**Background**

A maker of rack servers needs a 92 mm cooling fan that draws air through the heat sinks and hangs on a sheet-metal fan wall by its outlet side. The servers run day and night. Technicians replace a failed fan whole, with the lid open and the neighbouring fans still turning.

**Goals**

- Carry off 900 W of heat at an air temperature rise of 15 K, against 80 Pa.
- Run continuously for five years in air of up to 50 °C.
- Take a speed command from the server and report the speed back.
- Come off the wall by hand, without tools.
- Have no hard contact with the wall, so that vibration isn't passed on directly.
- Keep fingers off the rotor at the inlet: no opening over 8 mm.
- Cost no more than 6 euros to make.

**Constraints**

- The wall is 0.8 to 1.2 mm sheet with four 5 mm holes on an 82.5 mm square.
- The fan may be 92 mm square. Its cable may leave on one side.
- There is 50 mm of depth in front of the wall and 15 mm behind it. Both sides can be reached by hand.
- Mass: 300 g at most. The fan must stay on the wall under a 20 g shock.
- Supply: 12 V from a keyed four-pin header, 2.54 mm pitch, with contacts rated 4 A. The pins are ground, 12 V, speed signal and speed command.
- Plastic that supports live parts must be rated UL 94 V-0.
- Volume: 200,000 a year.
- The manufacturer builds small motors and fans. Its tools can have four side movements at most, and its winding machines need an opening of at least 2 mm for the wire.

The designer's answer:

**Air, heat and shock**

Air at 20 °C weighs about 1.2 kg/m³, so 900 W at 15 K needs 900 / (1.2 × 1005 × 15) = 0.050 m³/s, or 50 l/s. That flow against 80 Pa sizes the blades and the motor.

At the 300 g limit, a 20 g shock gives 0.3 × 196 = 59 N, or 15 N on each of four mounts. Sideways, with the mass about 25 mm from the wall, it adds a pull of 59 × 25 / 82.5 / 2 = 9 N on each of two mounts.

**Using the depth**

I take a 38 mm frame. A 25 mm frame would save space, but the rotor hub alone is 21 mm high and needs a 1 mm running gap. That leaves 3 mm for the motor base, which takes 14.5 mm with its circuit board and leads.

The motor has its rotor outside. An inner rotor would put the air gap nearer the axis, where the same pull gives less torque. With the rotor outside, the hub is also the magnet's housing, and the upper bearing sits inside the stator. Hub and base are both 48 mm across, which leaves an annulus of π(44.3² − 24²) = 4,360 mm². The air passes it at about 11 m/s.

**Blades and vanes**

Nine blades run at about 7,500 rpm, an estimate still to be tested. They don't overlap along the axis, so the impeller mould opens without side slides; eleven such blades would overlap at the hub. The tip gap is 0.7 mm at the throat and 0.8 mm where the inlet flare begins.

Something must carry the motor base across the air stream. Straight struts would leave the swirl in the air. Seven curved vanes turn it into axial flow and recover some of it as pressure. Seven and nine share no factor, so the blades don't all pass vanes at once.

The frame is moulded in PBT-GF30 V0. Cast aluminium would cool the motor better, but needs insulation round the board and more finishing, which the cost aim doesn't allow. Four slides form the outside, drawn along the diagonals, and the ribs follow their direction. Duct walls are about 1.5 mm and the flanges are pocketed to keep sections even.

**One winding, one sensor**

A three-phase motor runs more smoothly but needs six power switches. For cost I choose a single-phase motor with four teeth, a four-pole magnet, four switches and one Hall latch.

Such a motor can stop at a dead point. The pole shoes are therefore eccentric: the air gap narrows from 1.2 mm to 0.4 mm in the direction of rotation, so the rotor should park past dead centre.

Twenty stamped 0.5 mm sheets make the 10 mm stack. Their 2.5 mm slot mouths admit the winding machine's wire. Two moulded bobbins insulate the stack. Each coil has 60 turns of 0.4 mm wire, and the four form two parallel branches. At an estimated 3.5 A rms the wire carries 1.75 / 0.126 = 14 A/mm², which it bears only while air moves. Six vents through hub and cup draw air over the coils.

**Bearings for five years**

A sleeve bearing is cheaper, but hot, continuous running dries it out. Two 4 × 9 × 4 mm ball bearings sit in a turned brass tube, which is moulded into the base and also carries the stator.

The spring is 0.5 mm wire, 4.9 mm mean diameter, with three active coils: 79,300 × 0.5⁴ / (8 × 4.9³ × 3) = 1.8 N/mm. Compressed from 6.4 to 3.4 mm, it gives 5.3 N. It lifts the hub, the shaft pulls a clip against the lower inner ring, and both outer rings press on shoulders in the tube. Blade thrust acts the same way.

A knock in the other direction closes the spring after 0.9 mm at most, because its five turns are 2.5 mm high when solid. The hub is 1.0 mm from the base, the cup 1.0 mm from the coils and the shaft 1.3 mm from the label. Tolerances must still be added up against the 0.1 mm left.

**A rotor without screws**

The impeller, also PBT-GF30 V0, is moulded over the hardened stainless shaft and a drawn steel cup. Its plastic runs through holes in the cup, locks it and forms six stops for the magnet. The bonded-ferrite ring is pressed in 0.25 mm tight and glued on the stops. Pockets in the hub's face and a groove at its rim take balancing putty in two planes.

**Hanging on rubber**

Screws would need a tool and make a hard path to the wall. Four compression-moulded EPDM mounts hold the fan instead, with a 1.8 mm cushion between frame and wall. The wall end has a sloped back and the flange end a square one, so the wall end should let go first. I estimate 52 to 99 N for each, well above the shock load. The technician pulls one corner free at a time.

**Fingers and wires**

The guard has six rings of 1.8 mm steel wire on two bent 2 mm legs, welded and powder coated. Thin round wire obstructs less air than moulded bars of the same strength. The rings leave 5.6 mm between them. Flat legs would pass 1.5 mm above the hub, where a hard push may touch it, so they are cranked 4 mm outward beside their eyes and clear it by 5.5 mm.

The leads are tied behind the base wall as strain relief, then pass a slot, a hook and a window in the duct. The window is 5.6 × 4.4 mm and the plug 10.7 mm wide, so the plug goes on after threading.

**Bought parts and assembly**

Bearings, clip, magnet, winding wire, solder pins, cable tie, push rivets, plug housing and contacts are bought.

1. Mould the frame round the bearing tube, and the impeller round cup and shaft.
2. Press in the magnet, magnetise it and balance the rotor.
3. Stack the sheets, fit the bobbins, wind, solder on board and leads, and tie the leads.
4. Bond the stator onto the tube, then bond in the bearings. Thread the leads.
5. Add spring and rotor, fit the clip from the outlet side and cover it with the label.
6. Rivet on the guard, pull in the mounts, fit the plug and test.

**Check against the brief**

- 900 W at 15 K against 80 Pa: missed at 50 °C, to be tested at 20 °C. Estimates are 61 l/s free and 350 Pa shut off. Air at 50 °C is thinner, which lowers the fan's pressure by 293 / 323, and needs 55 l/s, where even a parabolic fan curve leaves only 350 × 293 / 323 × (1 − (55 / 61)²) = 59 Pa. So the motor must turn faster; a measured fan curve must show by how much, within the contacts' 4 A.
- Five years at 50 °C: to be tested; the bearings' grease life must be worked out for 43,800 hours.
- Speed command and report: provided on the four-wire plug; to be tested.
- Removal by hand: to be tested.
- No hard contact: met, with 1.8 mm of rubber between frame and wall.
- Guard openings: met, 5.6 mm between the rings. Under the outer ring the cranked legs leave 6 mm, and 7.1 mm measured aslant to the flare's edge at the corners.
- Cost: not costed; the sum is due before release. The single-phase motor, moulded frame and screwless joints serve it.
- Wall holes: met, with 5 mm necks on an 82.5 mm square and sloped backs that take up 0.8 to 1.2 mm of sheet.
- 92 mm square: not shown. The frame takes the full 92 mm, so its tolerance must lie below that. The mounts' 9 mm cushions stay 0.25 mm inside it on each side; 92 − 82.5 = 9.5 mm would leave nothing for tolerance and bulging. The guard's 9.2 mm eyes stay only 0.15 mm inside and have 0.4 mm of play on the rivets, so they must shrink.
- Depth: met, 47.6 mm in front of the wall, 4 mm of it for the guard's cranked legs, and about 11 mm behind it.
- Mass: met, 240 g.
- 20 g shock: to be tested.
- Supply: rated 3.72 A against 4 A, with about 3 A expected at 7,500 rpm. The higher speed raises both, roughly with its cube. The curve above asks for about 3% more, and 3.72 × 1.03³ = 4.1 A is too much, so the driver must cap the current; to be tested.
- UL 94 V-0: met by the grades of frame, plug, tie and board. The bobbins' liners thin to 0.6 mm, and their grade's V-0 listing must reach down to that.
- Tool and winding limits: met, with four slides and a 2.5 mm slot mouth.

Several weak spots stay open. The winding depends on the fan's own air, so the driver cuts the current when the Hall latch hasn't switched for half a second, and tries again after five. The guard shades about a quarter of the annulus, and a push test must still show that its legs don't touch the hub. The release forces of the mounts' two ends overlap, so a mount may stay in the wall; its flange end needs a barb wider than 6.4 mm. The rotor coasts after unplugging, and the outlet is open: the driver shorts the winding with stored charge, and a test must show that the rotor stops before the fan can be pulled off. Plugging into a live server needs a soft start on the server's side. The brief offers none there, so it is on the driver board and holds the current below the contacts' 4 A.

The model that follows doesn't have the higher speed yet, and its driver board is bare: the circuit, with stall cut-out, brake and soft start, is still to be designed. Its release waits for both, and for the tests of the guard and the brake.

design.py (build123d, millimetres) builds the pieces and their assembly, and ends with product, the parts list, where each made piece names the folder of its shop programs. Its other words: bodies: what moves as one, the first standing still; joins: how the copies of a body hold; joints: a tree, each at 0 in the pose drawn; flexible: thin and springy; springs: their two ends; cables: drawn only; order: each copy with the way it comes from, and how far; show: about six seconds of the product at work; stands: false if it is held, hung or bolted down; mounted: what a wall, door or bench holds; part_of: the larger machine; in_place: wound, tied or threaded where it sits; yearly: how many are made in a year; spec: the ratings, loads, sizes and flows of such a product; tools: tool points with their payload.

FILE: design.py
"""92 x 38 mm vane-axial server fan, 12 V, with a single-phase outer-rotor motor.

Frame and motor are drawn about the fan's axis, z, from the label face (z = 0) to the inlet.
"""
from math import cos, radians, sin, tan

from build123d import *


# Frame
SIDE, DEPTH, FLANGE, CORNER_R, DRAFT = 92, 38, 4, 3.5, 0.6
HOLE_PITCH, HOLE_D, HOLE_BOSS_D = 82.5, 4.5, 8.6  # the mounting square of a 92 mm fan
BORE_R, DUCT_R, THROAT_Z = 44.3, 45.9, 18.5
FLARE_R, FLARE_DEPTH, FLARE_FLATS = 48.6, 7, 89.2
RIM, POCKET_R, POCKET_DEPTH, WEB = 2, 50.2, 2, 1.6
DIMPLE_D, DIMPLE_DEPTH, DIMPLE_AT = 2.8, 0.4, (41, 33.5)
PANEL_W = 36
RIB_OFFSET, RIB_REACH, RIB_H, RIB_T = 8.8, 52.5, 10, 2
WINDOW_RIB_OFFSET = 3  # one rib stands beside the leads' window
HOOP_R, HOOP_H, HOOP_T, HOOP_Z = 47.7, 3, 2, (20.4, 26.2)
BASE_R, BASE_H, BASE_EDGE_R = 24, 14.5, 0.5
BASE_WALL, FLOOR, BOSS_D, BOSS_H, CLIP_ROOM_D, ROOT_R = 1.7, 2, 18.6, 9.5, 21, 0.8
LEDGES, LEDGE_R, LEDGE_T, KEY_ANGLE, KEY_PLAY = 8, 20.9, 1.4, 60, 0.2  # ribs that carry the board; the first is taller and keys it
GATE_X, GATE_D, GATE_RECESS_D, GATE_RECESS = -17, 3.4, 6, 0.4  # under the label
LEAD_Y, LEAD_Z, LEAD_WAY = 26.3, 9.7, 4.6
LEAD_SLOT_X, LEAD_SLOT_MOUTH = 3, 4.2
HOOK_X, HOOK_T = 27.5, 1.2
NOTCH_X, NOTCH_Y, NOTCH_W, NOTCH_H, SLIT_W = 41.2, 25.6, 3.1, 4, 2

# Vanes and blades; the rotor turns toward rising angles. A row: radius; trailing edge's angle and height; leading edge's angle and height; width at the edges and in the middle
VANES, VANE_START, VANE_CAMBER = 7, 71.5, 0.38
VANE_ROWS = [(23.2, 3.5, 0.4, -10, 14.2, 2.2, 2.6),
             (28, -13, 1.8, -23, 15.2, 1.6, 2),
             (34, -27, 3.5, -35.5, 16.2, 1.3, 1.7),
             (39.5, -36, 5.4, -44, 17, 1.2, 1.6),
             (45.2, -43, 7.4, -51, 17.8, 1.1, 1.6)]
BLADES, BLADE_START, BLADE_CAMBER = 9, -72, 0.43
BLADE_ROWS = [(23, -31, 17, 0, 33, 1.3, 2.6),
              (34, -27.5, 18.5, 1.5, 34, 1.2, 2.3),
              (45, -21.5, 20.2, -0.5, 34.5, 1.1, 2)]
TIP_R, HUB_R, HUB_Z, HUB_TOP, HUB_EDGE_R = 43.6, 24, 15.5, 36.5, 4

# Bearings and shaft
SHAFT_D, BEARING_D, BEARING_W, INNER_RING_D, OUTER_RING_D = 4, 9, 4, 5.6, 7.4  # ball bearing 684, shielded
BEARING_Z, BALL_CIRCLE_D, BALL_D = (3.3, 22.1), 6.5, 1.3
CLIP_D, CLIP_T, GROOVE_D, GROOVE_W = 6, 0.6, 2.3, 0.7  # DIN 6799 2.3, for shafts of 3 to 4
SHAFT_Z, SHAFT_TOP, KNURL_Z, KNURL_D, CHAMFER = 1.3, 35, 30.5, 4.2, 0.3
TUBE_Z, TUBE_TOP, TUBE_D, TUBE_FOOT_D, TUBE_BORE = BEARING_Z[0], 28.5, 11.95, 14, 7.8
TUBE_GROOVE_Z, TUBE_GROOVE_W, TUBE_GROOVE_D = 6, 1.6, 12.6
SEAT_D = BEARING_D + 0.03  # room for retaining compound
JOURNAL_D = SHAFT_D - 0.01  # the inner rings slide, so that the spring preloads both bearings
SPRING_D, SPRING_WIRE, SPRING_FREE = 5.4, 0.5, 6.4  # under a knock it closes up before hub or shaft touch anything
SPRING_Z, GROOVE_Z = BEARING_Z[1] + BEARING_W, BEARING_Z[0] - CLIP_T

# Rotor
HUB_WALL, HUB_BOSS_D, HUB_BOSS_Z, HUB_RIBS, HUB_RIB_T, HUB_RIB_H = 2, 7.4, 29.5, 6, 1, 3
MAGNET_D, MAGNET_BORE, MAGNET_Z, MAGNET_H, MAGNET_GRIP = 42.2, 37.4, HUB_Z, 15, 0.25  # free sizes: it gives and centres itself in the cup, and ends flush with it, close over the Hall latch
CUP_T, CUP_BEND_R, CUP_HOLE_D, CUP_TOP = 1.21, 2.4, 8, HUB_TOP - HUB_WALL
CUP_D = MAGNET_D - MAGNET_GRIP + 2 * CUP_T
STAKES, STAKE_R, STAKE_D, STAKE_HEAD_D, STAKE_HEAD_H = HUB_RIBS, 7, 3, 4.4, 0.8
VENTS, VENT_R, VENT_D = 6, 13.5, 5  # air from behind the blades cools the winding and leaves here
STOPS, STOP_R, STOP_W = 6, 17.5, 2.4  # the magnet's seat, moulded through holes in the cup
FEED_R, FEED_D = 17.2, 2.4
PUTTY_POCKETS, PUTTY_R, PUTTY_L, PUTTY_W, PUTTY_DEPTH = 12, 18.2, 7, 2.4, 1
RIM_GROOVE_W, RIM_GROOVE_DEPTH = 1, 1.5  # between the hub's rim and the cup: the second plane for balancing putty

# Stator
POLES, SHEETS, SHEET_T, STACK_Z = 4, 20, 0.5, 18
STACK_TOP, STACK_BORE = STACK_Z + SHEETS * SHEET_T, 12  # it slides on the tube and is bonded, so the bearing seat inside keeps its size
SHOE_R = (17.3, 18, 18.2)  # the air gap narrows the way the rotor turns, so it parks 5 degrees past dead centre
TOOTH_W, TOOTH_ROOT, TOOTH_END, SHOE_W, HORN_R, SLOT_MOUTH, SLOT_CORNER_R = 5, 9.5, 15, 14, 16.6, 2.5, 0.25
LINER, LINER_PLAY, LINER_DEPTH, CHEEK_T, CHEEK_W, CHEEK_H = 0.8, 0.1, SHEETS * SHEET_T / 2 - 0.1, 1.2, 13.8, 3.5
COLLAR_D, COLLAR_BORE, COLLAR_H = 17.6, 14.4, 3.3
COIL_START, COIL_BUILD, COIL_WIRE, TURNS = 10, 3.5, 0.4, 60
COIL_END, COIL_SIDE = TOOTH_END - LINER - LINER_PLAY, TOOTH_W / 2 + LINER + LINER_PLAY
PIN_D, PIN_R, PIN_Z, PIN_L = 1, 10.5, 10.4, 8
PIN_ANGLES = (135, 315, 45)  # two take the winding's ends; the third keys and steadies the board
LUG_W, LUG_ROOT, LUG_H, LUG_DEPTH = 2.6, 8.6, 2.4, 1.2
BOARD_D, BOARD_HOLE_D, BOARD_T, BOARD_Z = 43, 14.6, 1.6, 13  # its parts face the motor base
PAD_Y, PAD_PITCH, PAD_HOLE_D, PIN_HOLE_D = 17.5, 3, 1, 1.3

# Guard
WIRE_D, LEG_D, OUTER_HOOP_R, RING_PITCH = 1.8, 2, 44.6, 7.4
RING_R = [round(OUTER_HOOP_R - k * RING_PITCH, 1) for k in range(6)]
EYE_R, EYE_TURN, NECK_TURN, LEG_BEND_R = 3.6, 305, 60, 6
CRANK_H, CRANK_L = 4, 6.5  # lifts the guard off the hub, between the outer ring and the eyes
HOLE_R = HOLE_PITCH / 2 ** 0.5
LEG_RUN = HOLE_R - 2 * EYE_R * sin(radians(NECK_TURN)) - LEG_BEND_R - CRANK_L
RIVET_HEAD_D, RIVET_HEAD_H, RIVET_SPREAD_D, RIVET_PIN_D, RIVET_TIP, RIVET_SLIT = 8, 1.5, 5.4, 2.2, 2.2, 1.2

# Mounts, label, lead and plug
CUSHION_D, CUSHION_T, BARB_D, BARB_LAND, CONE_L = 9, 1.8, 6.8, 1, 2.5
MOUNT_OUT, MOUNT_IN, STEM_D, KNOB_D, KNOB_L, FINS, FIN_L, FIN_T = 13.7, 17, 3.4, 4, 2.8, 3, 6, 1
KNOB_DIMPLE_D, KNOB_DIMPLE = 1.8, 0.2
WALL_HOLE_D, WALL_NECK, WALL_RAMP = 5, 0.6, 0.7  # for a fan wall of 0.8 to 1.2 sheet
TAIL_BARB_D, SQUEEZE = 6.4, 0.3  # the barb behind the flange, and its grip
LABEL_D, LABEL_T = 45.5, 0.1
LEAD_D, TWIST_PITCH = 1.4, 13
TIE_W, TIE_T, TIE_HEAD, TIE_Y = 2.5, 1, (4.5, 4.2, 3.2), 18.6
LEAD_SLOT_Z = FLOOR + TIE_HEAD[2] + LEAD_D  # the tie's head stands on the base's floor
LEAD_LOOP = [(56, 9.5, -29), (63, 9.5, -30.5), (70, 10, -32), (75, 13, -31), (74, 14, -28), (70.5, 15, -23.5), (62.5, 16, -15.5), (58.5, 19, -12),  # x, y, height over the axis
             (60, 23, -12.5), (67, 24, -16), (72, 24, -18.5), (79, 21, -23.5), (86.5, 17.5, -28.5), (92, 17.5, -30), (92.5, 21, -26.5), (88, 23.5, -22)]
PLUG_PITCH, PLUG_W, PLUG_T, PLUG_L = 2.54, 10.7, 4.9, 12.8  # four-wire fan plug: ground, 12 V, tachometer, PWM
CONTACT_W, CONTACT_T, CONTACT_Z, CONTACT_L, HEADER_PIN = 1.9, 3, 2.3, 9.5, 0.64
AXIS_H = SIDE / 2

UP = (Align.CENTER, Align.CENTER, Align.MIN)


def polar(r, angle, z=0):
    return Vector(r * cos(radians(angle)), r * sin(radians(angle)), z)


def lean(height):
    return height * tan(radians(DRAFT))


def chord(row):
    """The upright plane through a row's two edges, with its origin on the trailing edge, and the chord's run and rise in it."""
    r, trail_angle, trail_z, lead_angle, lead_z = row[:5]
    run = polar(r, lead_angle) - polar(r, trail_angle)
    return Plane(polar(r, trail_angle, trail_z), x_dir=run, z_dir=run.cross(Vector(0, 0, 1))), run.length, lead_z - trail_z


def aerofoil(rows, camber):
    """One vane or blade, lofted through cambered sections."""
    with BuildPart() as foil:
        for row in rows:
            plane, run, rise = chord(row)
            edge, middle = row[5] / 2, row[6] / 2
            with BuildSketch(plane):
                with BuildLine():
                    back, face = (ThreePointArc((s * edge, 0), (camber * run + s * middle, rise / 2), (run + s * edge, rise)) for s in (-1, 1))
                    Line(back @ 0, face @ 0)
                    Line(back @ 1, face @ 1)
                make_face()
        loft()
    return foil.part


def lee(rows, camber, root_z, margin):
    """The room that one vane or blade shades along the axis, as far as root_z."""
    with BuildPart() as room:
        for row in rows:
            plane, run, rise = chord(row)
            edge, root = row[5] / 2 + margin, root_z - row[2]
            with BuildSketch(plane):
                with BuildLine():
                    middle = ThreePointArc((0, 0.1), (camber * run, rise / 2), (run, rise - 0.1))
                    Polyline(middle @ 1, (run + edge, rise - 0.1), (run + edge + 0.4, root), (-edge - 0.4, root), (-edge, 0.1), middle @ 0)
                make_face()
        loft()
    return room.part


def air_way():
    """The duct's bore: a throat that flares toward the corners at both ends."""
    mouth = BORE_R + lean(THROAT_Z - FLARE_DEPTH)
    with BuildPart() as bore:
        with BuildSketch(Plane.XZ):
            Polygon((0, 0), (FLARE_R, 0), (mouth, FLARE_DEPTH), (BORE_R, THROAT_Z), (mouth, DEPTH - FLARE_DEPTH), (FLARE_R, DEPTH), (0, DEPTH), align=None)
        revolve()
        with BuildPart(mode=Mode.INTERSECT):
            with BuildSketch():
                Rectangle(FLARE_FLATS, FLARE_FLATS)
            extrude(amount=DEPTH / 2, taper=DRAFT * 0.9)
            mirror(about=Plane.XY.offset(DEPTH / 2))
    return bore.part


def make_frame():
    bore, vane = air_way(), aerofoil(VANE_ROWS, VANE_CAMBER)
    with BuildPart() as frame:
        # Flanges, pocketed beside the mounting holes
        with BuildSketch(Plane.XY.offset(FLANGE)):
            RectangleRounded(SIDE, SIDE, CORNER_R)
        extrude(amount=-FLANGE, taper=DRAFT)
        with BuildSketch() as pockets:
            Rectangle(SIDE - 2 * RIM, SIDE - 2 * RIM)
            Circle(POCKET_R, mode=Mode.SUBTRACT)
            with GridLocations(HOLE_PITCH, HOLE_PITCH, 2, 2):
                Circle(HOLE_BOSS_D / 2, mode=Mode.SUBTRACT)
            for diagonal in (45, -45):
                Rectangle(2 * SIDE, WEB, rotation=diagonal, mode=Mode.SUBTRACT)
            fillet(pockets.vertices(), 0.4)
        extrude(amount=POCKET_DEPTH, mode=Mode.SUBTRACT)
        with GridLocations(HOLE_PITCH, HOLE_PITCH, 2, 2):
            Hole(HOLE_D / 2)
        mirror(about=Plane.XY.offset(DEPTH / 2))  # pockets on the inlet side
        x, y = DIMPLE_AT
        with Locations([(u, v, POCKET_DEPTH) for u, v in ((x, -y), (-x, y), (y, x), (-y, -x))]):
            Cylinder(DIMPLE_D / 2, DIMPLE_DEPTH, align=UP, mode=Mode.SUBTRACT)

        # Duct, with two hoops round the impeller, four flat panels and eight ribs
        with BuildPart():
            with BuildSketch(Plane.XZ):
                Polygon((0, FLANGE), (HOOP_R, FLANGE), (DUCT_R, FLARE_DEPTH), (DUCT_R, DEPTH - FLARE_DEPTH), (HOOP_R, DEPTH - FLANGE), (0, DEPTH - FLANGE), align=None)
                with Locations([(HOOP_R - HOOP_H / 2, z) for z in HOOP_Z]):
                    Trapezoid(HOOP_T, HOOP_H, 88, rotation=-90)
            revolve()
            Box(SIDE, SIDE, DEPTH, align=UP, mode=Mode.INTERSECT)
        with BuildSketch(Plane.XY.offset(FLANGE)):
            Rectangle(SIDE, PANEL_W)
            Rectangle(PANEL_W, SIDE)
            for corner, offset_y in zip(PolarLocations(RIB_REACH - RIB_H / 2, 4, 45), (WINDOW_RIB_OFFSET, RIB_OFFSET, RIB_OFFSET, RIB_OFFSET)):
                with Locations(corner), Locations((0, RIB_OFFSET), (0, -offset_y)):
                    Trapezoid(RIB_T, RIB_H, 89, rotation=-90)
        extrude(amount=DEPTH - 2 * FLANGE)
        add(bore, mode=Mode.SUBTRACT)

        # Vanes and motor base
        with PolarLocations(0, VANES, VANE_START):
            add(vane)
        with BuildSketch(Plane.XZ) as base:
            Polygon((0, 0), (BASE_R - lean(BASE_H), 0), (BASE_R, BASE_H), (0, BASE_H), align=None)
            fillet(base.vertices().group_by(Axis.Y)[0].sort_by(Axis.X)[-1], BASE_EDGE_R)
        revolve()
        with BuildSketch(Plane.XZ) as hollow:
            inside, room, shelf = BASE_R - BASE_WALL, CLIP_ROOM_D / 2, TUBE_Z + FLOOR
            Polygon((room + BASE_WALL + lean(shelf), FLOOR), (inside - lean(BASE_H), FLOOR), (inside, BASE_H), (0, BASE_H), (0, 0), (room + lean(TUBE_Z), 0), (room, TUBE_Z),
                    (TUBE_BORE / 2, TUBE_Z), (TUBE_BORE / 2, BOSS_H), (BOSS_D / 2, BOSS_H), (BOSS_D / 2 + lean(BOSS_H), shelf), (room + BASE_WALL, shelf), align=None)
            fillet(hollow.vertices().filter_by_position(Axis.Y, FLOOR, FLOOR), ROOT_R)
        revolve(mode=Mode.SUBTRACT)
        add(tube_outside(), mode=Mode.SUBTRACT)
        for k, place in enumerate(PolarLocations(LEDGE_R + 1, LEDGES, KEY_ANGLE)):
            with BuildSketch(Plane.XY.offset(FLOOR)), Locations(place):
                SlotCenterToCenter(2, LEDGE_T)
            extrude(amount=(BOARD_Z - BOARD_T if k else BOARD_Z + 1) - FLOOR, taper=DRAFT)
        with Locations((GATE_X, 0)):
            add(ring(GATE_RECESS_D, GATE_D, GATE_RECESS), mode=Mode.SUBTRACT)  # takes the burr of the sprue's cut

        # The leads' way: slot in the base, hook, window in the duct. The notch in the flange stays empty
        add(lead_slot(), mode=Mode.SUBTRACT)
        with BuildPart():
            with BuildSketch(Plane.YZ.offset(HOOK_X)):
                y, z = LEAD_Y + LEAD_WAY / 2, LEAD_Z + LEAD_WAY / 2
                Polygon((y, z - LEAD_WAY), (y + HOOK_T, z - LEAD_WAY), (y + HOOK_T, z + HOOK_T), (LEAD_Y - 1, z + HOOK_T), (LEAD_Y - 1, z), (y, z), align=None)
            extrude(amount=12)
            Cylinder(DUCT_R - 0.8, DEPTH, align=UP, mode=Mode.INTERSECT)
        add(lead_window() - bore, mode=Mode.SUBTRACT)
        with BuildSketch():
            with Locations((NOTCH_X, NOTCH_Y)):
                Rectangle(NOTCH_W, NOTCH_H, align=(Align.MIN, Align.MAX))
                Rectangle(2 * NOTCH_W, SLIT_W, align=(Align.MIN, Align.MAX))
        extrude(amount=FLARE_DEPTH, mode=Mode.SUBTRACT)
        with Locations((NOTCH_X, NOTCH_Y)):  # the corner's pocket runs on along the rim into the notch
            Box(SIDE / 2 - RIM - NOTCH_X, NOTCH_H, POCKET_DEPTH, align=Align.MIN, mode=Mode.SUBTRACT)
    return frame.part


def lead_slot(margin=0):
    """It opens toward the rotor, so that the leads drop in, two abreast, as the stator goes down."""
    foot, mouth, floor = LEAD_D + margin, LEAD_SLOT_MOUTH / 2 + margin, LEAD_SLOT_Z - LEAD_D - margin
    with BuildPart() as slot:
        with BuildSketch(Plane.XZ.offset(-BASE_R - 0.3)), Locations((LEAD_SLOT_X, 0)):
            Polygon((-foot, floor), (foot, floor), (mouth, BASE_H), (-mouth, BASE_H), align=None)
        extrude(amount=2 * BASE_WALL)
    return slot.part


def lead_window():
    with BuildPart() as window:
        with BuildSketch(Plane.YZ.rotated((0, 0, 45)).offset(BORE_R - 3)):
            with Locations((-RIB_OFFSET + 1, LEAD_Z)):
                Rectangle(LEAD_WAY + 1, LEAD_WAY - 0.2)
        extrude(amount=15)
    return window.part


def tube_outside():
    """The foot is knurled and grooved to hold in the base; the stack sits on its shoulder. The knurl is drawn smooth"""
    with BuildPart() as tube:
        with BuildSketch(Plane.XZ):
            Polygon((0, TUBE_Z), (TUBE_FOOT_D / 2, TUBE_Z), (TUBE_FOOT_D / 2, STACK_Z), (TUBE_D / 2, STACK_Z), (TUBE_D / 2, TUBE_TOP - CHAMFER), (TUBE_D / 2 - CHAMFER, TUBE_TOP), (0, TUBE_TOP), align=None)
            with Locations((TUBE_GROOVE_D / 2, TUBE_GROOVE_Z)):
                Rectangle(2, TUBE_GROOVE_W, align=Align.MIN, mode=Mode.SUBTRACT)
        revolve()
    return tube.part


def make_bearing_tube():
    with BuildPart() as tube:
        add(tube_outside())
        with BuildSketch(Plane.XZ):
            seat, lower, upper = SEAT_D / 2, BEARING_Z[0] + BEARING_W, BEARING_Z[1]
            Polygon((0, TUBE_Z), (seat + CHAMFER, TUBE_Z), (seat, TUBE_Z + CHAMFER), (seat, lower), (TUBE_BORE / 2, lower), (TUBE_BORE / 2, upper), (seat, upper),
                    (seat, TUBE_TOP - CHAMFER), (seat + CHAMFER, TUBE_TOP), (0, TUBE_TOP), align=None)
        revolve(mode=Mode.SUBTRACT)
    return tube.part


def make_shaft():
    """The knurl at its head is drawn smooth"""
    with BuildPart() as shaft:
        with Locations((0, 0, SHAFT_Z)):
            Cylinder(JOURNAL_D / 2, SHAFT_TOP - SHAFT_Z, align=UP)
        with Locations((0, 0, KNURL_Z)):
            Cylinder(KNURL_D / 2, SHAFT_TOP - KNURL_Z, align=UP)
        ends = shaft.edges().filter_by(GeomType.CIRCLE).sort_by(Axis.Z)
        chamfer([ends[0], ends[-1]], CHAMFER)
        with BuildSketch(Plane.XZ):
            with Locations((GROOVE_D / 2, GROOVE_Z)):
                Rectangle(1, GROOVE_W, align=Align.MIN)
        revolve(mode=Mode.SUBTRACT)
    return shaft.part


def make_rotor_cup():
    with BuildPart() as cup:
        with Locations((0, 0, HUB_Z)):
            Cylinder(CUP_D / 2, CUP_TOP - HUB_Z, align=UP)
        fillet(cup.edges().sort_by(Axis.Z)[-1], CUP_BEND_R + CUP_T)
        offset(amount=-CUP_T, openings=cup.faces().sort_by(Axis.Z)[0])
        Hole(CUP_HOLE_D / 2)
        with PolarLocations(STAKE_R, STAKES):
            Hole(STAKE_D / 2)
        with PolarLocations(FEED_R, STOPS):
            Hole(FEED_D / 2)
        with PolarLocations(VENT_R, VENTS, 180 / VENTS):
            Hole(VENT_D / 2)
    return cup.part

def make_impeller():
    """Moulded over cup and shaft: the plastic runs through the cup's holes and forms heads under them. Balancing putty is left out"""
    blade, cup, shaft = aerofoil(BLADE_ROWS, BLADE_CAMBER), make_rotor_cup(), make_shaft()
    under, shade = CUP_TOP - CUP_T, lee(BLADE_ROWS, BLADE_CAMBER, HUB_Z - 1, 0.15)
    with BuildPart() as pad:  # under each blade the hub's draft runs the other way
        with Locations((0, 0, HUB_Z)):
            Cone(HUB_R + 0.05, HUB_R + 0.05 + lean(HUB_TOP - HUB_Z), HUB_TOP - HUB_Z, align=UP)
        add(shade, mode=Mode.INTERSECT)
    with BuildPart() as impeller:
        with BuildSketch(Plane.XZ) as hub:
            Polygon((0, HUB_Z), (HUB_R, HUB_Z), (HUB_R - lean(HUB_TOP - HUB_Z), HUB_TOP), (0, HUB_TOP), align=None)
            fillet(hub.vertices().group_by(Axis.Y)[-1].sort_by(Axis.X)[-1], HUB_EDGE_R)
        revolve()
        with PolarLocations(0, BLADES, BLADE_START):
            add([blade, pad.part])
        Cylinder(TIP_R, DEPTH, align=UP, mode=Mode.INTERSECT)
        with BuildPart(mode=Mode.SUBTRACT) as room:
            Cylinder(CUP_D / 2, CUP_TOP, align=UP)
            fillet(room.edges().sort_by(Axis.Z)[-1], CUP_BEND_R + CUP_T)
        # Vents, balancing pockets and groove, ribbed boss, stakes and the magnet's stops
        with PolarLocations(VENT_R, VENTS, 180 / VENTS):
            Hole(VENT_D / 2)
        with BuildSketch(Plane.XY.offset(HUB_TOP)), PolarLocations(PUTTY_R, PUTTY_POCKETS, 180 / PUTTY_POCKETS):
            SlotOverall(PUTTY_L, PUTTY_W, rotation=90)
        extrude(amount=-PUTTY_DEPTH, mode=Mode.SUBTRACT)
        Cylinder(CUP_D / 2 + RIM_GROOVE_W, HUB_Z + RIM_GROOVE_DEPTH, align=UP, mode=Mode.SUBTRACT)
        with Locations((0, 0, HUB_BOSS_Z)):
            Cone(HUB_BOSS_D / 2, CUP_HOLE_D / 2, under - HUB_BOSS_Z, align=UP)
        with Locations((0, 0, under)):
            Cylinder(CUP_HOLE_D / 2, CUP_T, align=UP)
        with Locations((0, 0, under - STAKE_HEAD_H)), PolarLocations(STAKE_R, STAKES):
            Cylinder(STAKE_HEAD_D / 2, STAKE_HEAD_H + CUP_T, align=UP)
        for k in range(HUB_RIBS):
            with BuildSketch(Plane.XZ.rotated((0, 0, k * 360 / HUB_RIBS))), Locations((HUB_BOSS_D / 2, under)):
                Polygon((0, 0), (0, -HUB_RIB_H), (HUB_RIB_H, 0), align=None)
            extrude(amount=HUB_RIB_T / 2, both=True)
        with Locations((0, 0, under)), PolarLocations(FEED_R, STOPS):
            Cylinder(FEED_D / 2, CUP_T, align=UP)
        with BuildSketch(Plane.XY.offset(MAGNET_Z + MAGNET_H)), PolarLocations(STOP_R, STOPS):
            Rectangle((CUP_D - CUP_T) / 2 - STOP_R, STOP_W, align=(Align.MIN, Align.CENTER))
        extrude(amount=under - MAGNET_Z - MAGNET_H)
        add([cup, shaft], mode=Mode.SUBTRACT)
    return impeller.part


def ring(outside, bore, height):
    with BuildPart() as part:
        Cylinder(outside / 2, height, align=UP)
        Hole(bore / 2)
    return part.part


def make_magnet_ring():
    return ring(MAGNET_D, MAGNET_BORE, MAGNET_H)


def make_inner_ring():
    with BuildPart() as inner:
        add(ring(INNER_RING_D, SHAFT_D, BEARING_W))
        with Locations((0, 0, BEARING_W / 2)):
            Torus(BALL_CIRCLE_D / 2, BALL_D / 2 + 0.02, mode=Mode.SUBTRACT)
    return inner.part


def make_outer_ring():
    """Balls, cage and shields are drawn as one with it"""
    with BuildPart() as outer:
        add(ring(BEARING_D, OUTER_RING_D, BEARING_W))
        with Locations((0, 0, 0.3)):
            add(ring(OUTER_RING_D, INNER_RING_D + 0.1, BEARING_W - 0.6))
        with Locations((0, 0, BEARING_W / 2)):
            Torus(BALL_CIRCLE_D / 2, BALL_D / 2)
    return outer.part


def make_preload_spring():
    """Five turns of wire, drawn as a tube of the fitted length"""
    return ring(SPRING_D, SPRING_D - 2 * SPRING_WIRE, HUB_BOSS_Z - SPRING_Z)


def make_retaining_clip():
    """An E-clip, drawn without its three lugs"""
    with BuildPart() as clip:
        add(ring(CLIP_D, GROOVE_D, CLIP_T))
        Box(CLIP_D, GROOVE_D * 0.85, CLIP_T, align=(Align.MIN, Align.CENTER, Align.MIN), mode=Mode.SUBTRACT)
    return clip.part


def slot_outline():
    """The winding slot between the teeth on +x and +y, and its mouth."""
    side = SLOT_MOUTH / 2
    half = [(TOOTH_ROOT, TOOTH_W / 2), (TOOTH_END, TOOTH_W / 2), (TOOTH_END, SHOE_W / 2)]
    half += [tuple(polar(r, 45) + polar(side, -45))[:2] for r in (HORN_R, max(SHOE_R) + 1.5)]
    return half + [(y, x) for x, y in reversed(half)]


def shoe_arc():
    return [tuple(polar(r, angle))[:2] for r, angle in zip(SHOE_R, (-45, 0, 45))]


def make_lamination():
    """The dimples that interlock the stack are left out"""
    with BuildSketch() as pole:
        with BuildLine():
            arc = ThreePointArc(*shoe_arc())
            Polyline(arc @ 1, (0, 0), arc @ 0)
        make_face()
    with BuildSketch() as slot:
        Polygon(*slot_outline(), align=None)
        fillet(slot.vertices(), SLOT_CORNER_R)
    with BuildPart() as sheet:
        with BuildSketch():
            with PolarLocations(0, POLES):
                add(pole.sketch)
                add(slot.sketch, mode=Mode.SUBTRACT)
        extrude(amount=SHEET_T)
        Hole(STACK_BORE / 2)
    return sheet.part


def bobbin(collar_h):
    """End plate on z = 0 with liners that reach to the middle of the slots; a collar and four cheeks keep the coils."""
    root, end, side = TOOTH_ROOT + (LINER + LINER_PLAY) * tan(radians(22.5)), COIL_END, COIL_SIDE
    with BuildSketch() as slot:
        Polygon(*slot_outline(), align=None)
        offset(amount=-LINER_PLAY, kind=Kind.INTERSECTION)
    with BuildSketch() as cheeks:
        with PolarLocations(end, POLES):
            Rectangle(CHEEK_T, CHEEK_W, align=(Align.MIN, Align.CENTER))
    with BuildPart() as part:
        with BuildSketch() as plate:
            with PolarLocations(0, POLES):
                Polygon((0, 0), (root, -side), (end, -side), (end, side), (root, side), (side, root), align=None)
            add(cheeks.sketch)
            Circle(COLLAR_BORE / 2, mode=Mode.SUBTRACT)
        extrude(amount=LINER)
        with BuildSketch():
            with PolarLocations(0, POLES):
                add(slot.sketch)
            add(plate.sketch, mode=Mode.INTERSECT)
        extrude(amount=-LINER_DEPTH, taper=DRAFT)
        extrude(cheeks.sketch, LINER + CHEEK_H)
        with BuildSketch(Plane.XY.offset(LINER)):
            Circle(COLLAR_D / 2)
            Circle(COLLAR_BORE / 2, mode=Mode.SUBTRACT)
        extrude(amount=collar_h - LINER, taper=DRAFT)
    return part.part


def make_upper_bobbin():
    return bobbin(COLLAR_H)


def make_lower_bobbin():
    """Its collar is the board's seat, and three lugs hold the pins off it, so that the wire can be wrapped round them."""
    with BuildPart() as part:
        add(bobbin(STACK_Z - BOARD_Z))
        with BuildSketch(Plane.XY.offset(-LUG_DEPTH)), Locations([Rot(0, 0, -angle) * Pos(PIN_R, 0) for angle in PIN_ANGLES]):
            Circle(LUG_W / 2)
            Rectangle(PIN_R - LUG_ROOT, LUG_W, align=(Align.MAX, Align.CENTER))
        extrude(amount=LUG_DEPTH + LUG_H)
        add(bobbin_pins(), mode=Mode.SUBTRACT)
    return part.part


def bobbin_pins():
    return [Pos(polar(PIN_R, -angle, STACK_Z - PIN_Z - PIN_L)) * make_winding_pin() for angle in PIN_ANGLES]


def make_winding_pin():
    """Its knurl is drawn smooth"""
    with BuildPart() as pin:
        Cylinder(PIN_D / 2, PIN_L, align=UP)
    return pin.part


def make_coil():
    """The turns round the tooth on +x; neighbours are wound in opposite senses. Drawn as one solid"""
    width, height = 2 * COIL_SIDE, SHEETS * SHEET_T + 2 * LINER
    with BuildPart() as coil:
        with BuildSketch(Plane.YZ.offset(COIL_START)):
            RectangleRounded(width + 2 * COIL_BUILD, height + 2 * COIL_BUILD, COIL_BUILD)
            Rectangle(width, height, mode=Mode.SUBTRACT)
        extrude(amount=COIL_END - COIL_START)
    return coil.part


def lead_pads():
    return [(LEAD_SLOT_X + (k - 1.5) * PAD_PITCH, PAD_Y) for k in range(4)]


def make_driver_board():
    with BuildPart() as board:
        add(ring(BOARD_D, BOARD_HOLE_D, BOARD_T))
        with Locations([polar(PIN_R, -angle) for angle in PIN_ANGLES]):
            Hole(PIN_HOLE_D / 2)
        with Locations([(x, -y) for x, y in lead_pads()]):
            Hole(PAD_HOLE_D / 2)
        with BuildSketch(), PolarLocations(LEDGE_R + 1, 1, -KEY_ANGLE):
            SlotCenterToCenter(2, LEDGE_T + KEY_PLAY)
        extrude(amount=BOARD_T, mode=Mode.SUBTRACT)
    return board.part


def make_cable_tie():
    """Drawn tight round the four leads, along y, behind the base's wall: their strain relief"""
    bundle = 2 * LEAD_D
    with BuildPart() as tie:
        with BuildSketch(Plane.XZ):
            RectangleRounded(bundle + 2 * TIE_T, bundle + 2 * TIE_T, LEAD_D / 2 + TIE_T)
            RectangleRounded(bundle, bundle, LEAD_D / 2, mode=Mode.SUBTRACT)
        extrude(amount=TIE_W / 2, both=True)
        with Locations((0, 0, -bundle / 2)):
            Box(*TIE_HEAD, align=(Align.CENTER, Align.CENTER, Align.MAX))
    return tie.part


def make_label():
    with BuildPart() as label:
        Cylinder(LABEL_D / 2, LABEL_T, align=UP)
    return label.part


def guard_ring(radius):
    with BuildPart() as hoop:
        Torus(radius, WIRE_D / 2)
    return hoop.part


def make_guard_ring_a():
    return guard_ring(RING_R[0])


def make_guard_ring_b():
    return guard_ring(RING_R[1])


def make_guard_ring_c():
    return guard_ring(RING_R[2])


def make_guard_ring_d():
    return guard_ring(RING_R[3])


def make_guard_ring_e():
    return guard_ring(RING_R[4])


def make_guard_ring_f():
    return guard_ring(RING_R[5])


def make_guard_leg():
    """A wire bent square, along +x and +y, and cranked down to an eye at each end."""
    with BuildPart() as leg:
        with BuildLine():
            bend = CenterArc((LEG_BEND_R, LEG_BEND_R), LEG_BEND_R, 180, 90)
            for start, way, hand in ((bend @ 1, (1, 0), 1), (bend @ 0, (0, 1), -1)):
                run = PolarLine(start, LEG_RUN, direction=way)
                half = (run % 1) * (CRANK_L / 2) - Vector(0, 0, CRANK_H / 2)
                crank = TangentArc(run @ 1, run @ 1 + half, tangent=run % 1)
                foot = TangentArc(crank @ 1, crank @ 1 + half, tangent=crank % 1)
                neck = JernArc(foot @ 1, run % 1, EYE_R, -hand * NECK_TURN)
                eye = JernArc(neck @ 1, neck % 1, EYE_R, hand * EYE_TURN)
        with BuildSketch(Plane(eye @ 1, z_dir=eye % 1)):
            Circle(LEG_D / 2)
        sweep()
    return leg.part


def make_push_rivet():
    """As set: the pin has spread the four legs behind the flange. Pin and body are drawn as one"""
    grip = FLANGE + LEG_D
    with BuildPart() as rivet:
        with BuildSketch(Plane.XZ) as half:
            Polygon((0, RIVET_HEAD_H), (0, -grip - RIVET_TIP + 0.6), (HOLE_D / 2 - 0.3, -grip - RIVET_TIP + 0.6), (RIVET_SPREAD_D / 2, -grip - 0.5), (RIVET_SPREAD_D / 2, -grip), (HOLE_D / 2 - 0.05, -grip),
                    (HOLE_D / 2 - 0.05, 0), (RIVET_HEAD_D / 2, 0), (RIVET_HEAD_D / 2, RIVET_HEAD_H), align=None)
            fillet(half.vertices().group_by(Axis.Y)[-1].sort_by(Axis.X)[-1], 1.2)
        revolve()
        with BuildSketch(Plane.XY.offset(-LEG_D - 1)):
            Rectangle(RIVET_HEAD_D, RIVET_SLIT)
            Rectangle(RIVET_SLIT, RIVET_HEAD_D)
        extrude(amount=-grip, mode=Mode.SUBTRACT)
        with BuildSketch(Plane.XZ) as pin:
            Rectangle(RIVET_PIN_D / 2, grip + RIVET_TIP, align=(Align.MIN, Align.MAX))
            fillet(pin.vertices().group_by(Axis.Y)[0].sort_by(Axis.X)[-1], 0.5)
        revolve()
    return rivet.part


def make_mount():
    """The flange is squeezed between z = 0 and the tail's barb, the fan wall between cushion and finned cone.

    The cone sits in the wider hole and has a sloped back, which takes up the wall's thickness and lets go first when the fan is pulled.
    """
    stem, knob, neck, barb = STEM_D / 2, KNOB_D / 2, FLANGE - SQUEEZE, -CUSHION_T - WALL_NECK - WALL_RAMP
    cone = barb - BARB_LAND
    with BuildPart() as mount:
        with BuildSketch(Plane.XZ) as half:
            Polygon((0, -MOUNT_OUT), (knob, -MOUNT_OUT), (knob, 0.8 * KNOB_L - MOUNT_OUT), (stem, KNOB_L - MOUNT_OUT), (stem, cone - CONE_L), (BARB_D / 2, cone), (BARB_D / 2, barb),
                    (WALL_HOLE_D / 2, barb + WALL_RAMP), (WALL_HOLE_D / 2, -CUSHION_T), (CUSHION_D / 2, -CUSHION_T), (CUSHION_D / 2, 0), (HOLE_D / 2, 0), (HOLE_D / 2, neck),
                    (TAIL_BARB_D / 2, neck), (TAIL_BARB_D / 2, FLANGE + BARB_LAND), (stem, FLANGE + BARB_LAND + CONE_L), (stem, MOUNT_IN - KNOB_L), (knob, MOUNT_IN - 0.8 * KNOB_L),
                    (knob, MOUNT_IN), (0, MOUNT_IN), align=None)
            fillet([v for v in half.vertices() if v.X > stem and v.Y in (-MOUNT_OUT, MOUNT_IN) or v.X > BARB_D / 2], 0.6)
        revolve()
        with Locations((0, 0, -MOUNT_OUT)):
            Cone(KNOB_DIMPLE_D / 2, KNOB_DIMPLE_D / 4, KNOB_DIMPLE, align=UP, mode=Mode.SUBTRACT)
        for k in range(FINS):
            with BuildSketch(Plane.XZ.rotated((0, 0, 90 + k * 360 / FINS))):
                Polygon((0, cone), (0, cone - FIN_L), (stem - 0.1, cone - FIN_L), (BARB_D / 2 - 0.1, cone), align=None)
            extrude(amount=FIN_T / 2, both=True)
    return mount.part


def make_plug_housing():
    """Leads enter at z = 0; two ribs and a ramp key it to the header; a window holds each contact's lance"""
    with BuildPart() as plug:
        Box(PLUG_W, PLUG_T, PLUG_L, align=UP)
        with Locations([(x * PLUG_PITCH, PLUG_T / 2, PLUG_L / 2) for x in (-1.9, 0.9)]):
            Box(0.8, 2, PLUG_L / 2, align=UP)
        with Locations((-PLUG_PITCH / 2, PLUG_T / 2, PLUG_L - 2)):
            Box(2.8 * PLUG_PITCH, 1.2, 2, align=UP)
        with GridLocations(PLUG_PITCH, 0, 4, 1):
            Box(CONTACT_W + 0.1, CONTACT_T + 0.1, CONTACT_Z + CONTACT_L, align=UP, mode=Mode.SUBTRACT)
            Box(1.1, 1.1, PLUG_L, align=UP, mode=Mode.SUBTRACT)
            with Locations((0, PLUG_T / 2, PLUG_L / 2)):
                Box(1.2, 2.2, 2.5, align=UP, mode=Mode.SUBTRACT)
    return plug.part


def make_crimp_contact():
    """Folded strip, crimped on its lead; drawn as a block with its socket and lance"""
    with BuildPart() as contact:
        with Locations((0, 0, CONTACT_Z)):
            Box(CONTACT_W, CONTACT_T, CONTACT_L, align=UP)
        with Locations((0, 0, PLUG_L / 2)):
            Box(HEADER_PIN, HEADER_PIN, PLUG_L, align=UP, mode=Mode.SUBTRACT)
        with BuildSketch(Plane.YZ):
            Polygon((CONTACT_T / 2, PLUG_L / 2), (CONTACT_T / 2 + 0.5, PLUG_L / 2), (CONTACT_T / 2, PLUG_L / 2 + 2), align=None)
        extrude(amount=0.5, both=True)
    return contact.part


FAN = Location((0, 0, AXIS_H), (-90, 0, 0))
FLIP = Rot(180, 0, 0)
PLUG = Pos(80, 28, AXIS_H - 14) * Rot(0, 0, -42) * Rot(0, -48, 0) * Rot(0, 0, -70)
CORNERS = GridLocations(HOLE_PITCH, HOLE_PITCH, 2, 2).locations


def at(z):
    return FAN * Pos(0, 0, z)


def point(*xyz, frame=FAN):
    return tuple(round(v, 2) for v in (frame * Pos(*xyz)).position)


def lead(k):
    """One of the four leads: from its pad in a slack loop to the tie, out through slot, hook and window, then twisted with the others to its contact."""
    x, y = lead_pads()[k]
    across, deep = ((-1, 1), (1, 1), (1, -1), (-1, -1))[k]
    a, d = across * LEAD_D / 2, deep * LEAD_D / 2
    inside = [(x, y, BOARD_Z - BOARD_T), (x, y - 1.4, LEAD_Z), ((x + LEAD_SLOT_X + a) / 2, y - 3.2 + d, LEAD_SLOT_Z + 1 + d)]
    inside += [(LEAD_SLOT_X + a, y, LEAD_SLOT_Z + d) for y in (TIE_Y - TIE_W, TIE_Y, BASE_R - BASE_WALL, BASE_R)]
    inside += [(x, LEAD_Y + sag - a, LEAD_Z - drop + d) for x, sag, drop in ((6, -0.2, 3), (10, 0.2, 2.2), (17, 0.5, 0.8), (HOOK_X, 0, 0), (36, 0, 0), (SIDE / 2, 1, 0))]
    path = Spline(point(SIDE / 2, LEAD_Y + 1, LEAD_Z), *[(x, y, AXIS_H + z) for x, y, z in LEAD_LOOP], point(0, 0, -5, frame=PLUG))
    steps = round(path.length / TWIST_PITCH * 5)
    twisted = [point(*polar(LEAD_D * 0.72, (0, 90, 270, 180)[k] + 72 * i), frame=path.location_at(i / steps, frame_method=FrameMethod.CORRECTED)) for i in range(1, steps + 1)]
    end = [point((k - 1.5) * PLUG_PITCH, 0, z, frame=PLUG) for z in (-1, CONTACT_Z)]
    return [["frame", p] for p in [point(*p) for p in inside] + twisted + end]


def winding_link(start, end):
    """The winding's wire from the pin or coil at one angle to the next."""
    wrap, underside = (BOARD_Z + STACK_Z - LUG_H) / 2, STACK_Z - LINER - COIL_BUILD
    first, last = (polar(PIN_R, angle, wrap) if angle % 360 in PIN_ANGLES else polar(r, angle, underside) for r, angle in ((13, start), (11, end)))
    return [["frame", point(*place)] for place in (first, polar(PIN_R + 1.5, (start + end) / 2, underside), last)]


def copies(name, count):
    return [f"{name}-{k + 1}" for k in range(count)]


def made(name, material, finish):
    return {name: {"folder": name.lower().replace(" ", "_"), "material": material, "finish": finish}}

if __name__ == "__main__":
    lamination, coil, pin, leg, rivet, mount = make_lamination(), make_coil(), make_winding_pin(), make_guard_leg(), make_push_rivet(), make_mount()
    inner, outer, contact = make_inner_ring(), make_outer_ring(), make_crimp_contact()
    rings = at(DEPTH + CRANK_H + LEG_D + WIRE_D / 2)
    assembly = Compound(children=[
        FAN * make_frame(),  # Frame-1
        FAN * make_bearing_tube(),  # Bearing tube-1
        *[at(z) * outer for z in BEARING_Z],  # Bearing outer ring
        *[at(z) * inner for z in BEARING_Z],  # Bearing inner ring
        *[at(STACK_Z + k * SHEET_T) * lamination for k in range(SHEETS)],  # Lamination
        at(STACK_Z) * FLIP * make_lower_bobbin(),  # Lower bobbin-1
        at(STACK_TOP) * make_upper_bobbin(),  # Upper bobbin-1
        *[at((STACK_Z + STACK_TOP) / 2) * Rot(0, 0, k * 360 / POLES) * coil for k in range(POLES)],  # Coil
        *[FAN * Pos(polar(PIN_R, angle, PIN_Z)) * pin for angle in PIN_ANGLES],  # Winding pin
        at(BOARD_Z) * FLIP * make_driver_board(),  # Driver board-1
        FAN * Pos(LEAD_SLOT_X, TIE_Y, LEAD_SLOT_Z) * make_cable_tie(),  # Cable tie-1
        FAN * make_impeller(),  # Impeller-1
        FAN * make_rotor_cup(),  # Rotor cup-1
        FAN * make_shaft(),  # Shaft-1
        at(MAGNET_Z) * make_magnet_ring(),  # Magnet ring-1
        at(SPRING_Z) * make_preload_spring(),  # Preload spring-1
        at(GROOVE_Z) * make_retaining_clip(),  # Retaining clip-1
        at(-LABEL_T) * make_label(),  # Label-1
        *[at(DEPTH + CRANK_H + LEG_D / 2) * Rot(0, 0, angle) * leg for angle in (45, 225)],  # Guard leg
        rings * make_guard_ring_a(),  # Guard ring A-1
        rings * make_guard_ring_b(),  # Guard ring B-1
        rings * make_guard_ring_c(),  # Guard ring C-1
        rings * make_guard_ring_d(),  # Guard ring D-1
        rings * make_guard_ring_e(),  # Guard ring E-1
        rings * make_guard_ring_f(),  # Guard ring F-1
        *[at(DEPTH + LEG_D) * corner * rivet for corner in CORNERS],  # Push rivet
        *[FAN * corner * Rot(0, 0, 15) * mount for corner in CORNERS],  # Mount
        PLUG * make_plug_housing(),  # Plug housing-1
        *[PLUG * Pos((k - 1.5) * PLUG_PITCH, 0, 0) * contact for k in range(4)],  # Crimp contact
    ])

INLET, OUTLET = [0, 1, 0], [0, -1, 0]
RINGS = [f"Guard ring {letter}" for letter in "ABCDEF"]
PINS = copies("Winding pin", len(PIN_ANGLES))
BEARING = {"bought": "BEARING 684"}

product = {
    "name": "92 mm server cooling fan",
    "yearly": 200000,
    "part_of": "server",
    "stands": False,
    "mounted": copies("Mount", 4),
    "pieces": {
        **made("Frame", "PBT-GF30 V0", "black plastic"),
        **made("Impeller", "PBT-GF30 V0", "black plastic"),
        **made("Bearing tube", "brass C360", "brass"),
        **made("Shaft", "stainless steel 420", "stainless steel"),
        **made("Rotor cup", "steel DC01", "zinc steel"),
        **made("Preload spring", "spring steel", "steel"),
        **made("Lamination", "electrical steel M400-50A", "steel"),
        **made("Lower bobbin", "PBT-GF30 V0", "black plastic"),
        **made("Upper bobbin", "PBT-GF30 V0", "black plastic"),
        **made("Driver board", "FR4", "green"),
        **made("Label", "PET", "white plastic"),
        **made("Mount", "rubber EPDM", "black rubber"),
        **made("Guard leg", "mild steel S235", "black paint"),  # legs and rings are cold-drawn low-carbon wire of about 500 MPa yield
        **{name: entry for hoop in RINGS for name, entry in made(hoop, "mild steel S235", "black paint").items()},
        "Bearing outer ring": BEARING,
        "Bearing inner ring": BEARING,
        "Retaining clip": {"bought": "DIN6799 2.3"},
        "Magnet ring": {"bought": f"rubber-bonded ferrite ring magnet {MAGNET_D} x {MAGNET_BORE} x {MAGNET_H}, 4 poles, 0.26 T", "material": "ferrite-filled rubber NBR", "finish": "dark grey", "grams": 17},
        "Coil": {"bought": f"enamelled copper wire {COIL_WIRE} mm, {TURNS} turns", "material": "copper", "finish": "copper", "grams": 3.3},
        "Winding pin": {"bought": f"knurled solder pin {PIN_D} x {PIN_L}, tinned brass", "material": "brass", "finish": "tin"},
        "Cable tie": {"bought": f"cable tie {TIE_W} x 100", "material": "PA6 V0", "finish": "black plastic"},
        "Push rivet": {"bought": "nylon push rivet for a 4.5 hole, grip 6", "material": "PA6", "finish": "black plastic", "flexible": True},
        "Plug housing": {"bought": "fan plug housing, 4-way, 2.54 pitch, keyed", "material": "PA6 V0", "finish": "white plastic"},
        "Crimp contact": {"bought": "crimp contact 2.54, 22 AWG, 4 A", "material": "phosphor bronze", "finish": "tin"},
    },
    "bodies": {"frame": ["Frame-1"], "rotor": ["Impeller-1", "Rotor cup-1", "Shaft-1", "Magnet ring-1", "Preload spring-1", "Retaining clip-1", *copies("Bearing inner ring", 2)]},
    "joins": [
        ["Frame-1", "Bearing tube-1", "overmould"],
        ["Impeller-1", "Shaft-1", "overmould"],
        ["Impeller-1", "Rotor cup-1", "overmould"],
        ["Magnet ring-1", "Rotor cup-1", "press"],
        ["Magnet ring-1", "Impeller-1", "glue"],  # on its stops
        ["Retaining clip-1", "Shaft-1", "snap"],
        *[[outer_ring, "Bearing tube-1", "glue"] for outer_ring in copies("Bearing outer ring", 2)],  # against the seats' shoulders
        *[[sheet, "Bearing tube-1", "glue"] for sheet in copies("Lamination", SHEETS)],
        *[[winding, former, "tie"] for winding in copies("Coil", POLES) for former in ("Lower bobbin-1", "Upper bobbin-1")],
        *[[post, *hold] for post in PINS for hold in (("Lower bobbin-1", "overmould"), ("Driver board-1", "solder"))],
        ["Driver board-1", "Frame-1", "glue"],  # on the ledges
        ["Label-1", "Frame-1", "glue"],
        *[[f"{hoop}-1", wire, "weld"] for hoop in RINGS for wire in copies("Guard leg", 2)],
        *[[fastener, "Frame-1", "snap"] for fastener in copies("Push rivet", 4) + copies("Mount", 4)],
        *[[terminal, "Plug housing-1", "snap"] for terminal in copies("Crimp contact", 4)],
    ],
    "joints": [{"name": "spin", "type": "hinge", "on": "frame", "moves": "rotor", "at": [0, 0, AXIS_H], "axis": INLET}],
    "springs": [{"copy": "Preload spring-1", "from": ["rotor", point(0, 0, SPRING_Z)], "to": ["rotor", point(0, 0, HUB_BOSS_Z)]}],
    "cables": [
        *[{"d": LEAD_D, "finish": f"{colour} plastic", "through": lead(k)} for k, colour in enumerate(("black", "red", "blue", "yellow"))],
        # Two branches of two coils each lie between the pins
        *[{"d": COIL_WIRE, "finish": "copper", "through": winding_link(*link)} for branch in ((135, 90, 0, -45), (135, 180, 270, 315)) for link in zip(branch, branch[1:])],
    ],
    "order": [
        {"put": ["Bearing tube-1"]},
        {"put": ["Frame-1"], "from": OUTLET, "travel": 40},
        {"group": "stator", "steps": [
            {"put": PINS},
            {"put": ["Lower bobbin-1"], "from": INLET, "travel": 10},
            *[{"put": [sheet], "from": INLET, "travel": 10} for sheet in copies("Lamination", SHEETS)],
            {"put": ["Upper bobbin-1"], "from": INLET, "travel": 10},
            {"put": copies("Coil", POLES), "in_place": "wound"},
            {"put": ["Driver board-1"], "from": OUTLET, "travel": 10},
            {"put": ["Cable tie-1"], "in_place": "tied"}]},
        {"put": ["@stator"], "from": INLET, "travel": 35},  # its leads are threaded out through the window before they get their plug
        {"put": ["Bearing outer ring-1", "Bearing inner ring-1"], "from": OUTLET, "travel": 10},
        {"put": ["Bearing outer ring-2", "Bearing inner ring-2"], "from": INLET, "travel": 20},
        {"group": "rotor", "steps": [
            {"put": ["Rotor cup-1", "Shaft-1"]},
            {"put": ["Impeller-1"], "from": INLET, "travel": 25},
            {"put": ["Magnet ring-1"], "from": OUTLET, "travel": 35},
            {"put": ["Preload spring-1"], "from": OUTLET, "travel": 35}]},
        {"put": ["@rotor"], "from": INLET, "travel": 45},
        {"put": ["Retaining clip-1"], "path": [[-5, 0, 0], [0, -8, 0]]},
        {"put": ["Label-1"], "from": OUTLET, "travel": 10},
        {"group": "guard", "steps": [{"put": copies("Guard leg", 2)}, {"put": [f"{hoop}-1" for hoop in RINGS], "from": INLET, "travel": 10}]},
        {"put": ["@guard"], "from": INLET, "travel": 15},
        {"put": copies("Push rivet", 4), "from": INLET, "travel": 15},
        {"put": copies("Mount", 4), "from": OUTLET, "travel": 25},
        {"group": "plug", "steps": [{"put": ["Plug housing-1"]}, {"put": copies("Crimp contact", 4), "from": point(0, 0, -1, frame=Rot(*PLUG.orientation)), "travel": 15}]},
        {"put": ["@plug"], "from": INLET, "travel": 20},
    ],
    "show": [{"move": {"spin": 180}, "seconds": 1.5}, {"move": {"spin": 2160}, "seconds": 4.5, "steady": True}],
    "spec": {
        "volts": 12, "watts": 44.6, "grams": 240,  # rated 3.72 A; it runs at about 3 A and 7500 rpm: 129 CFM free, 350 Pa shut off
        "mates": [["Frame-1", "fan 92"]],
        "swap": {"pull": INLET, "grip": "Frame-1", "tools": False},  # no latch: the mounts' rubber cones pull back through the fan wall
        "air": {"in": INLET, "watts": 900, "rise": 15},  # the server's heat: 50 l/s at 20 °C, which the fan gives against about 100 Pa; at 50 °C it needs 55 l/s and falls short
    },
}
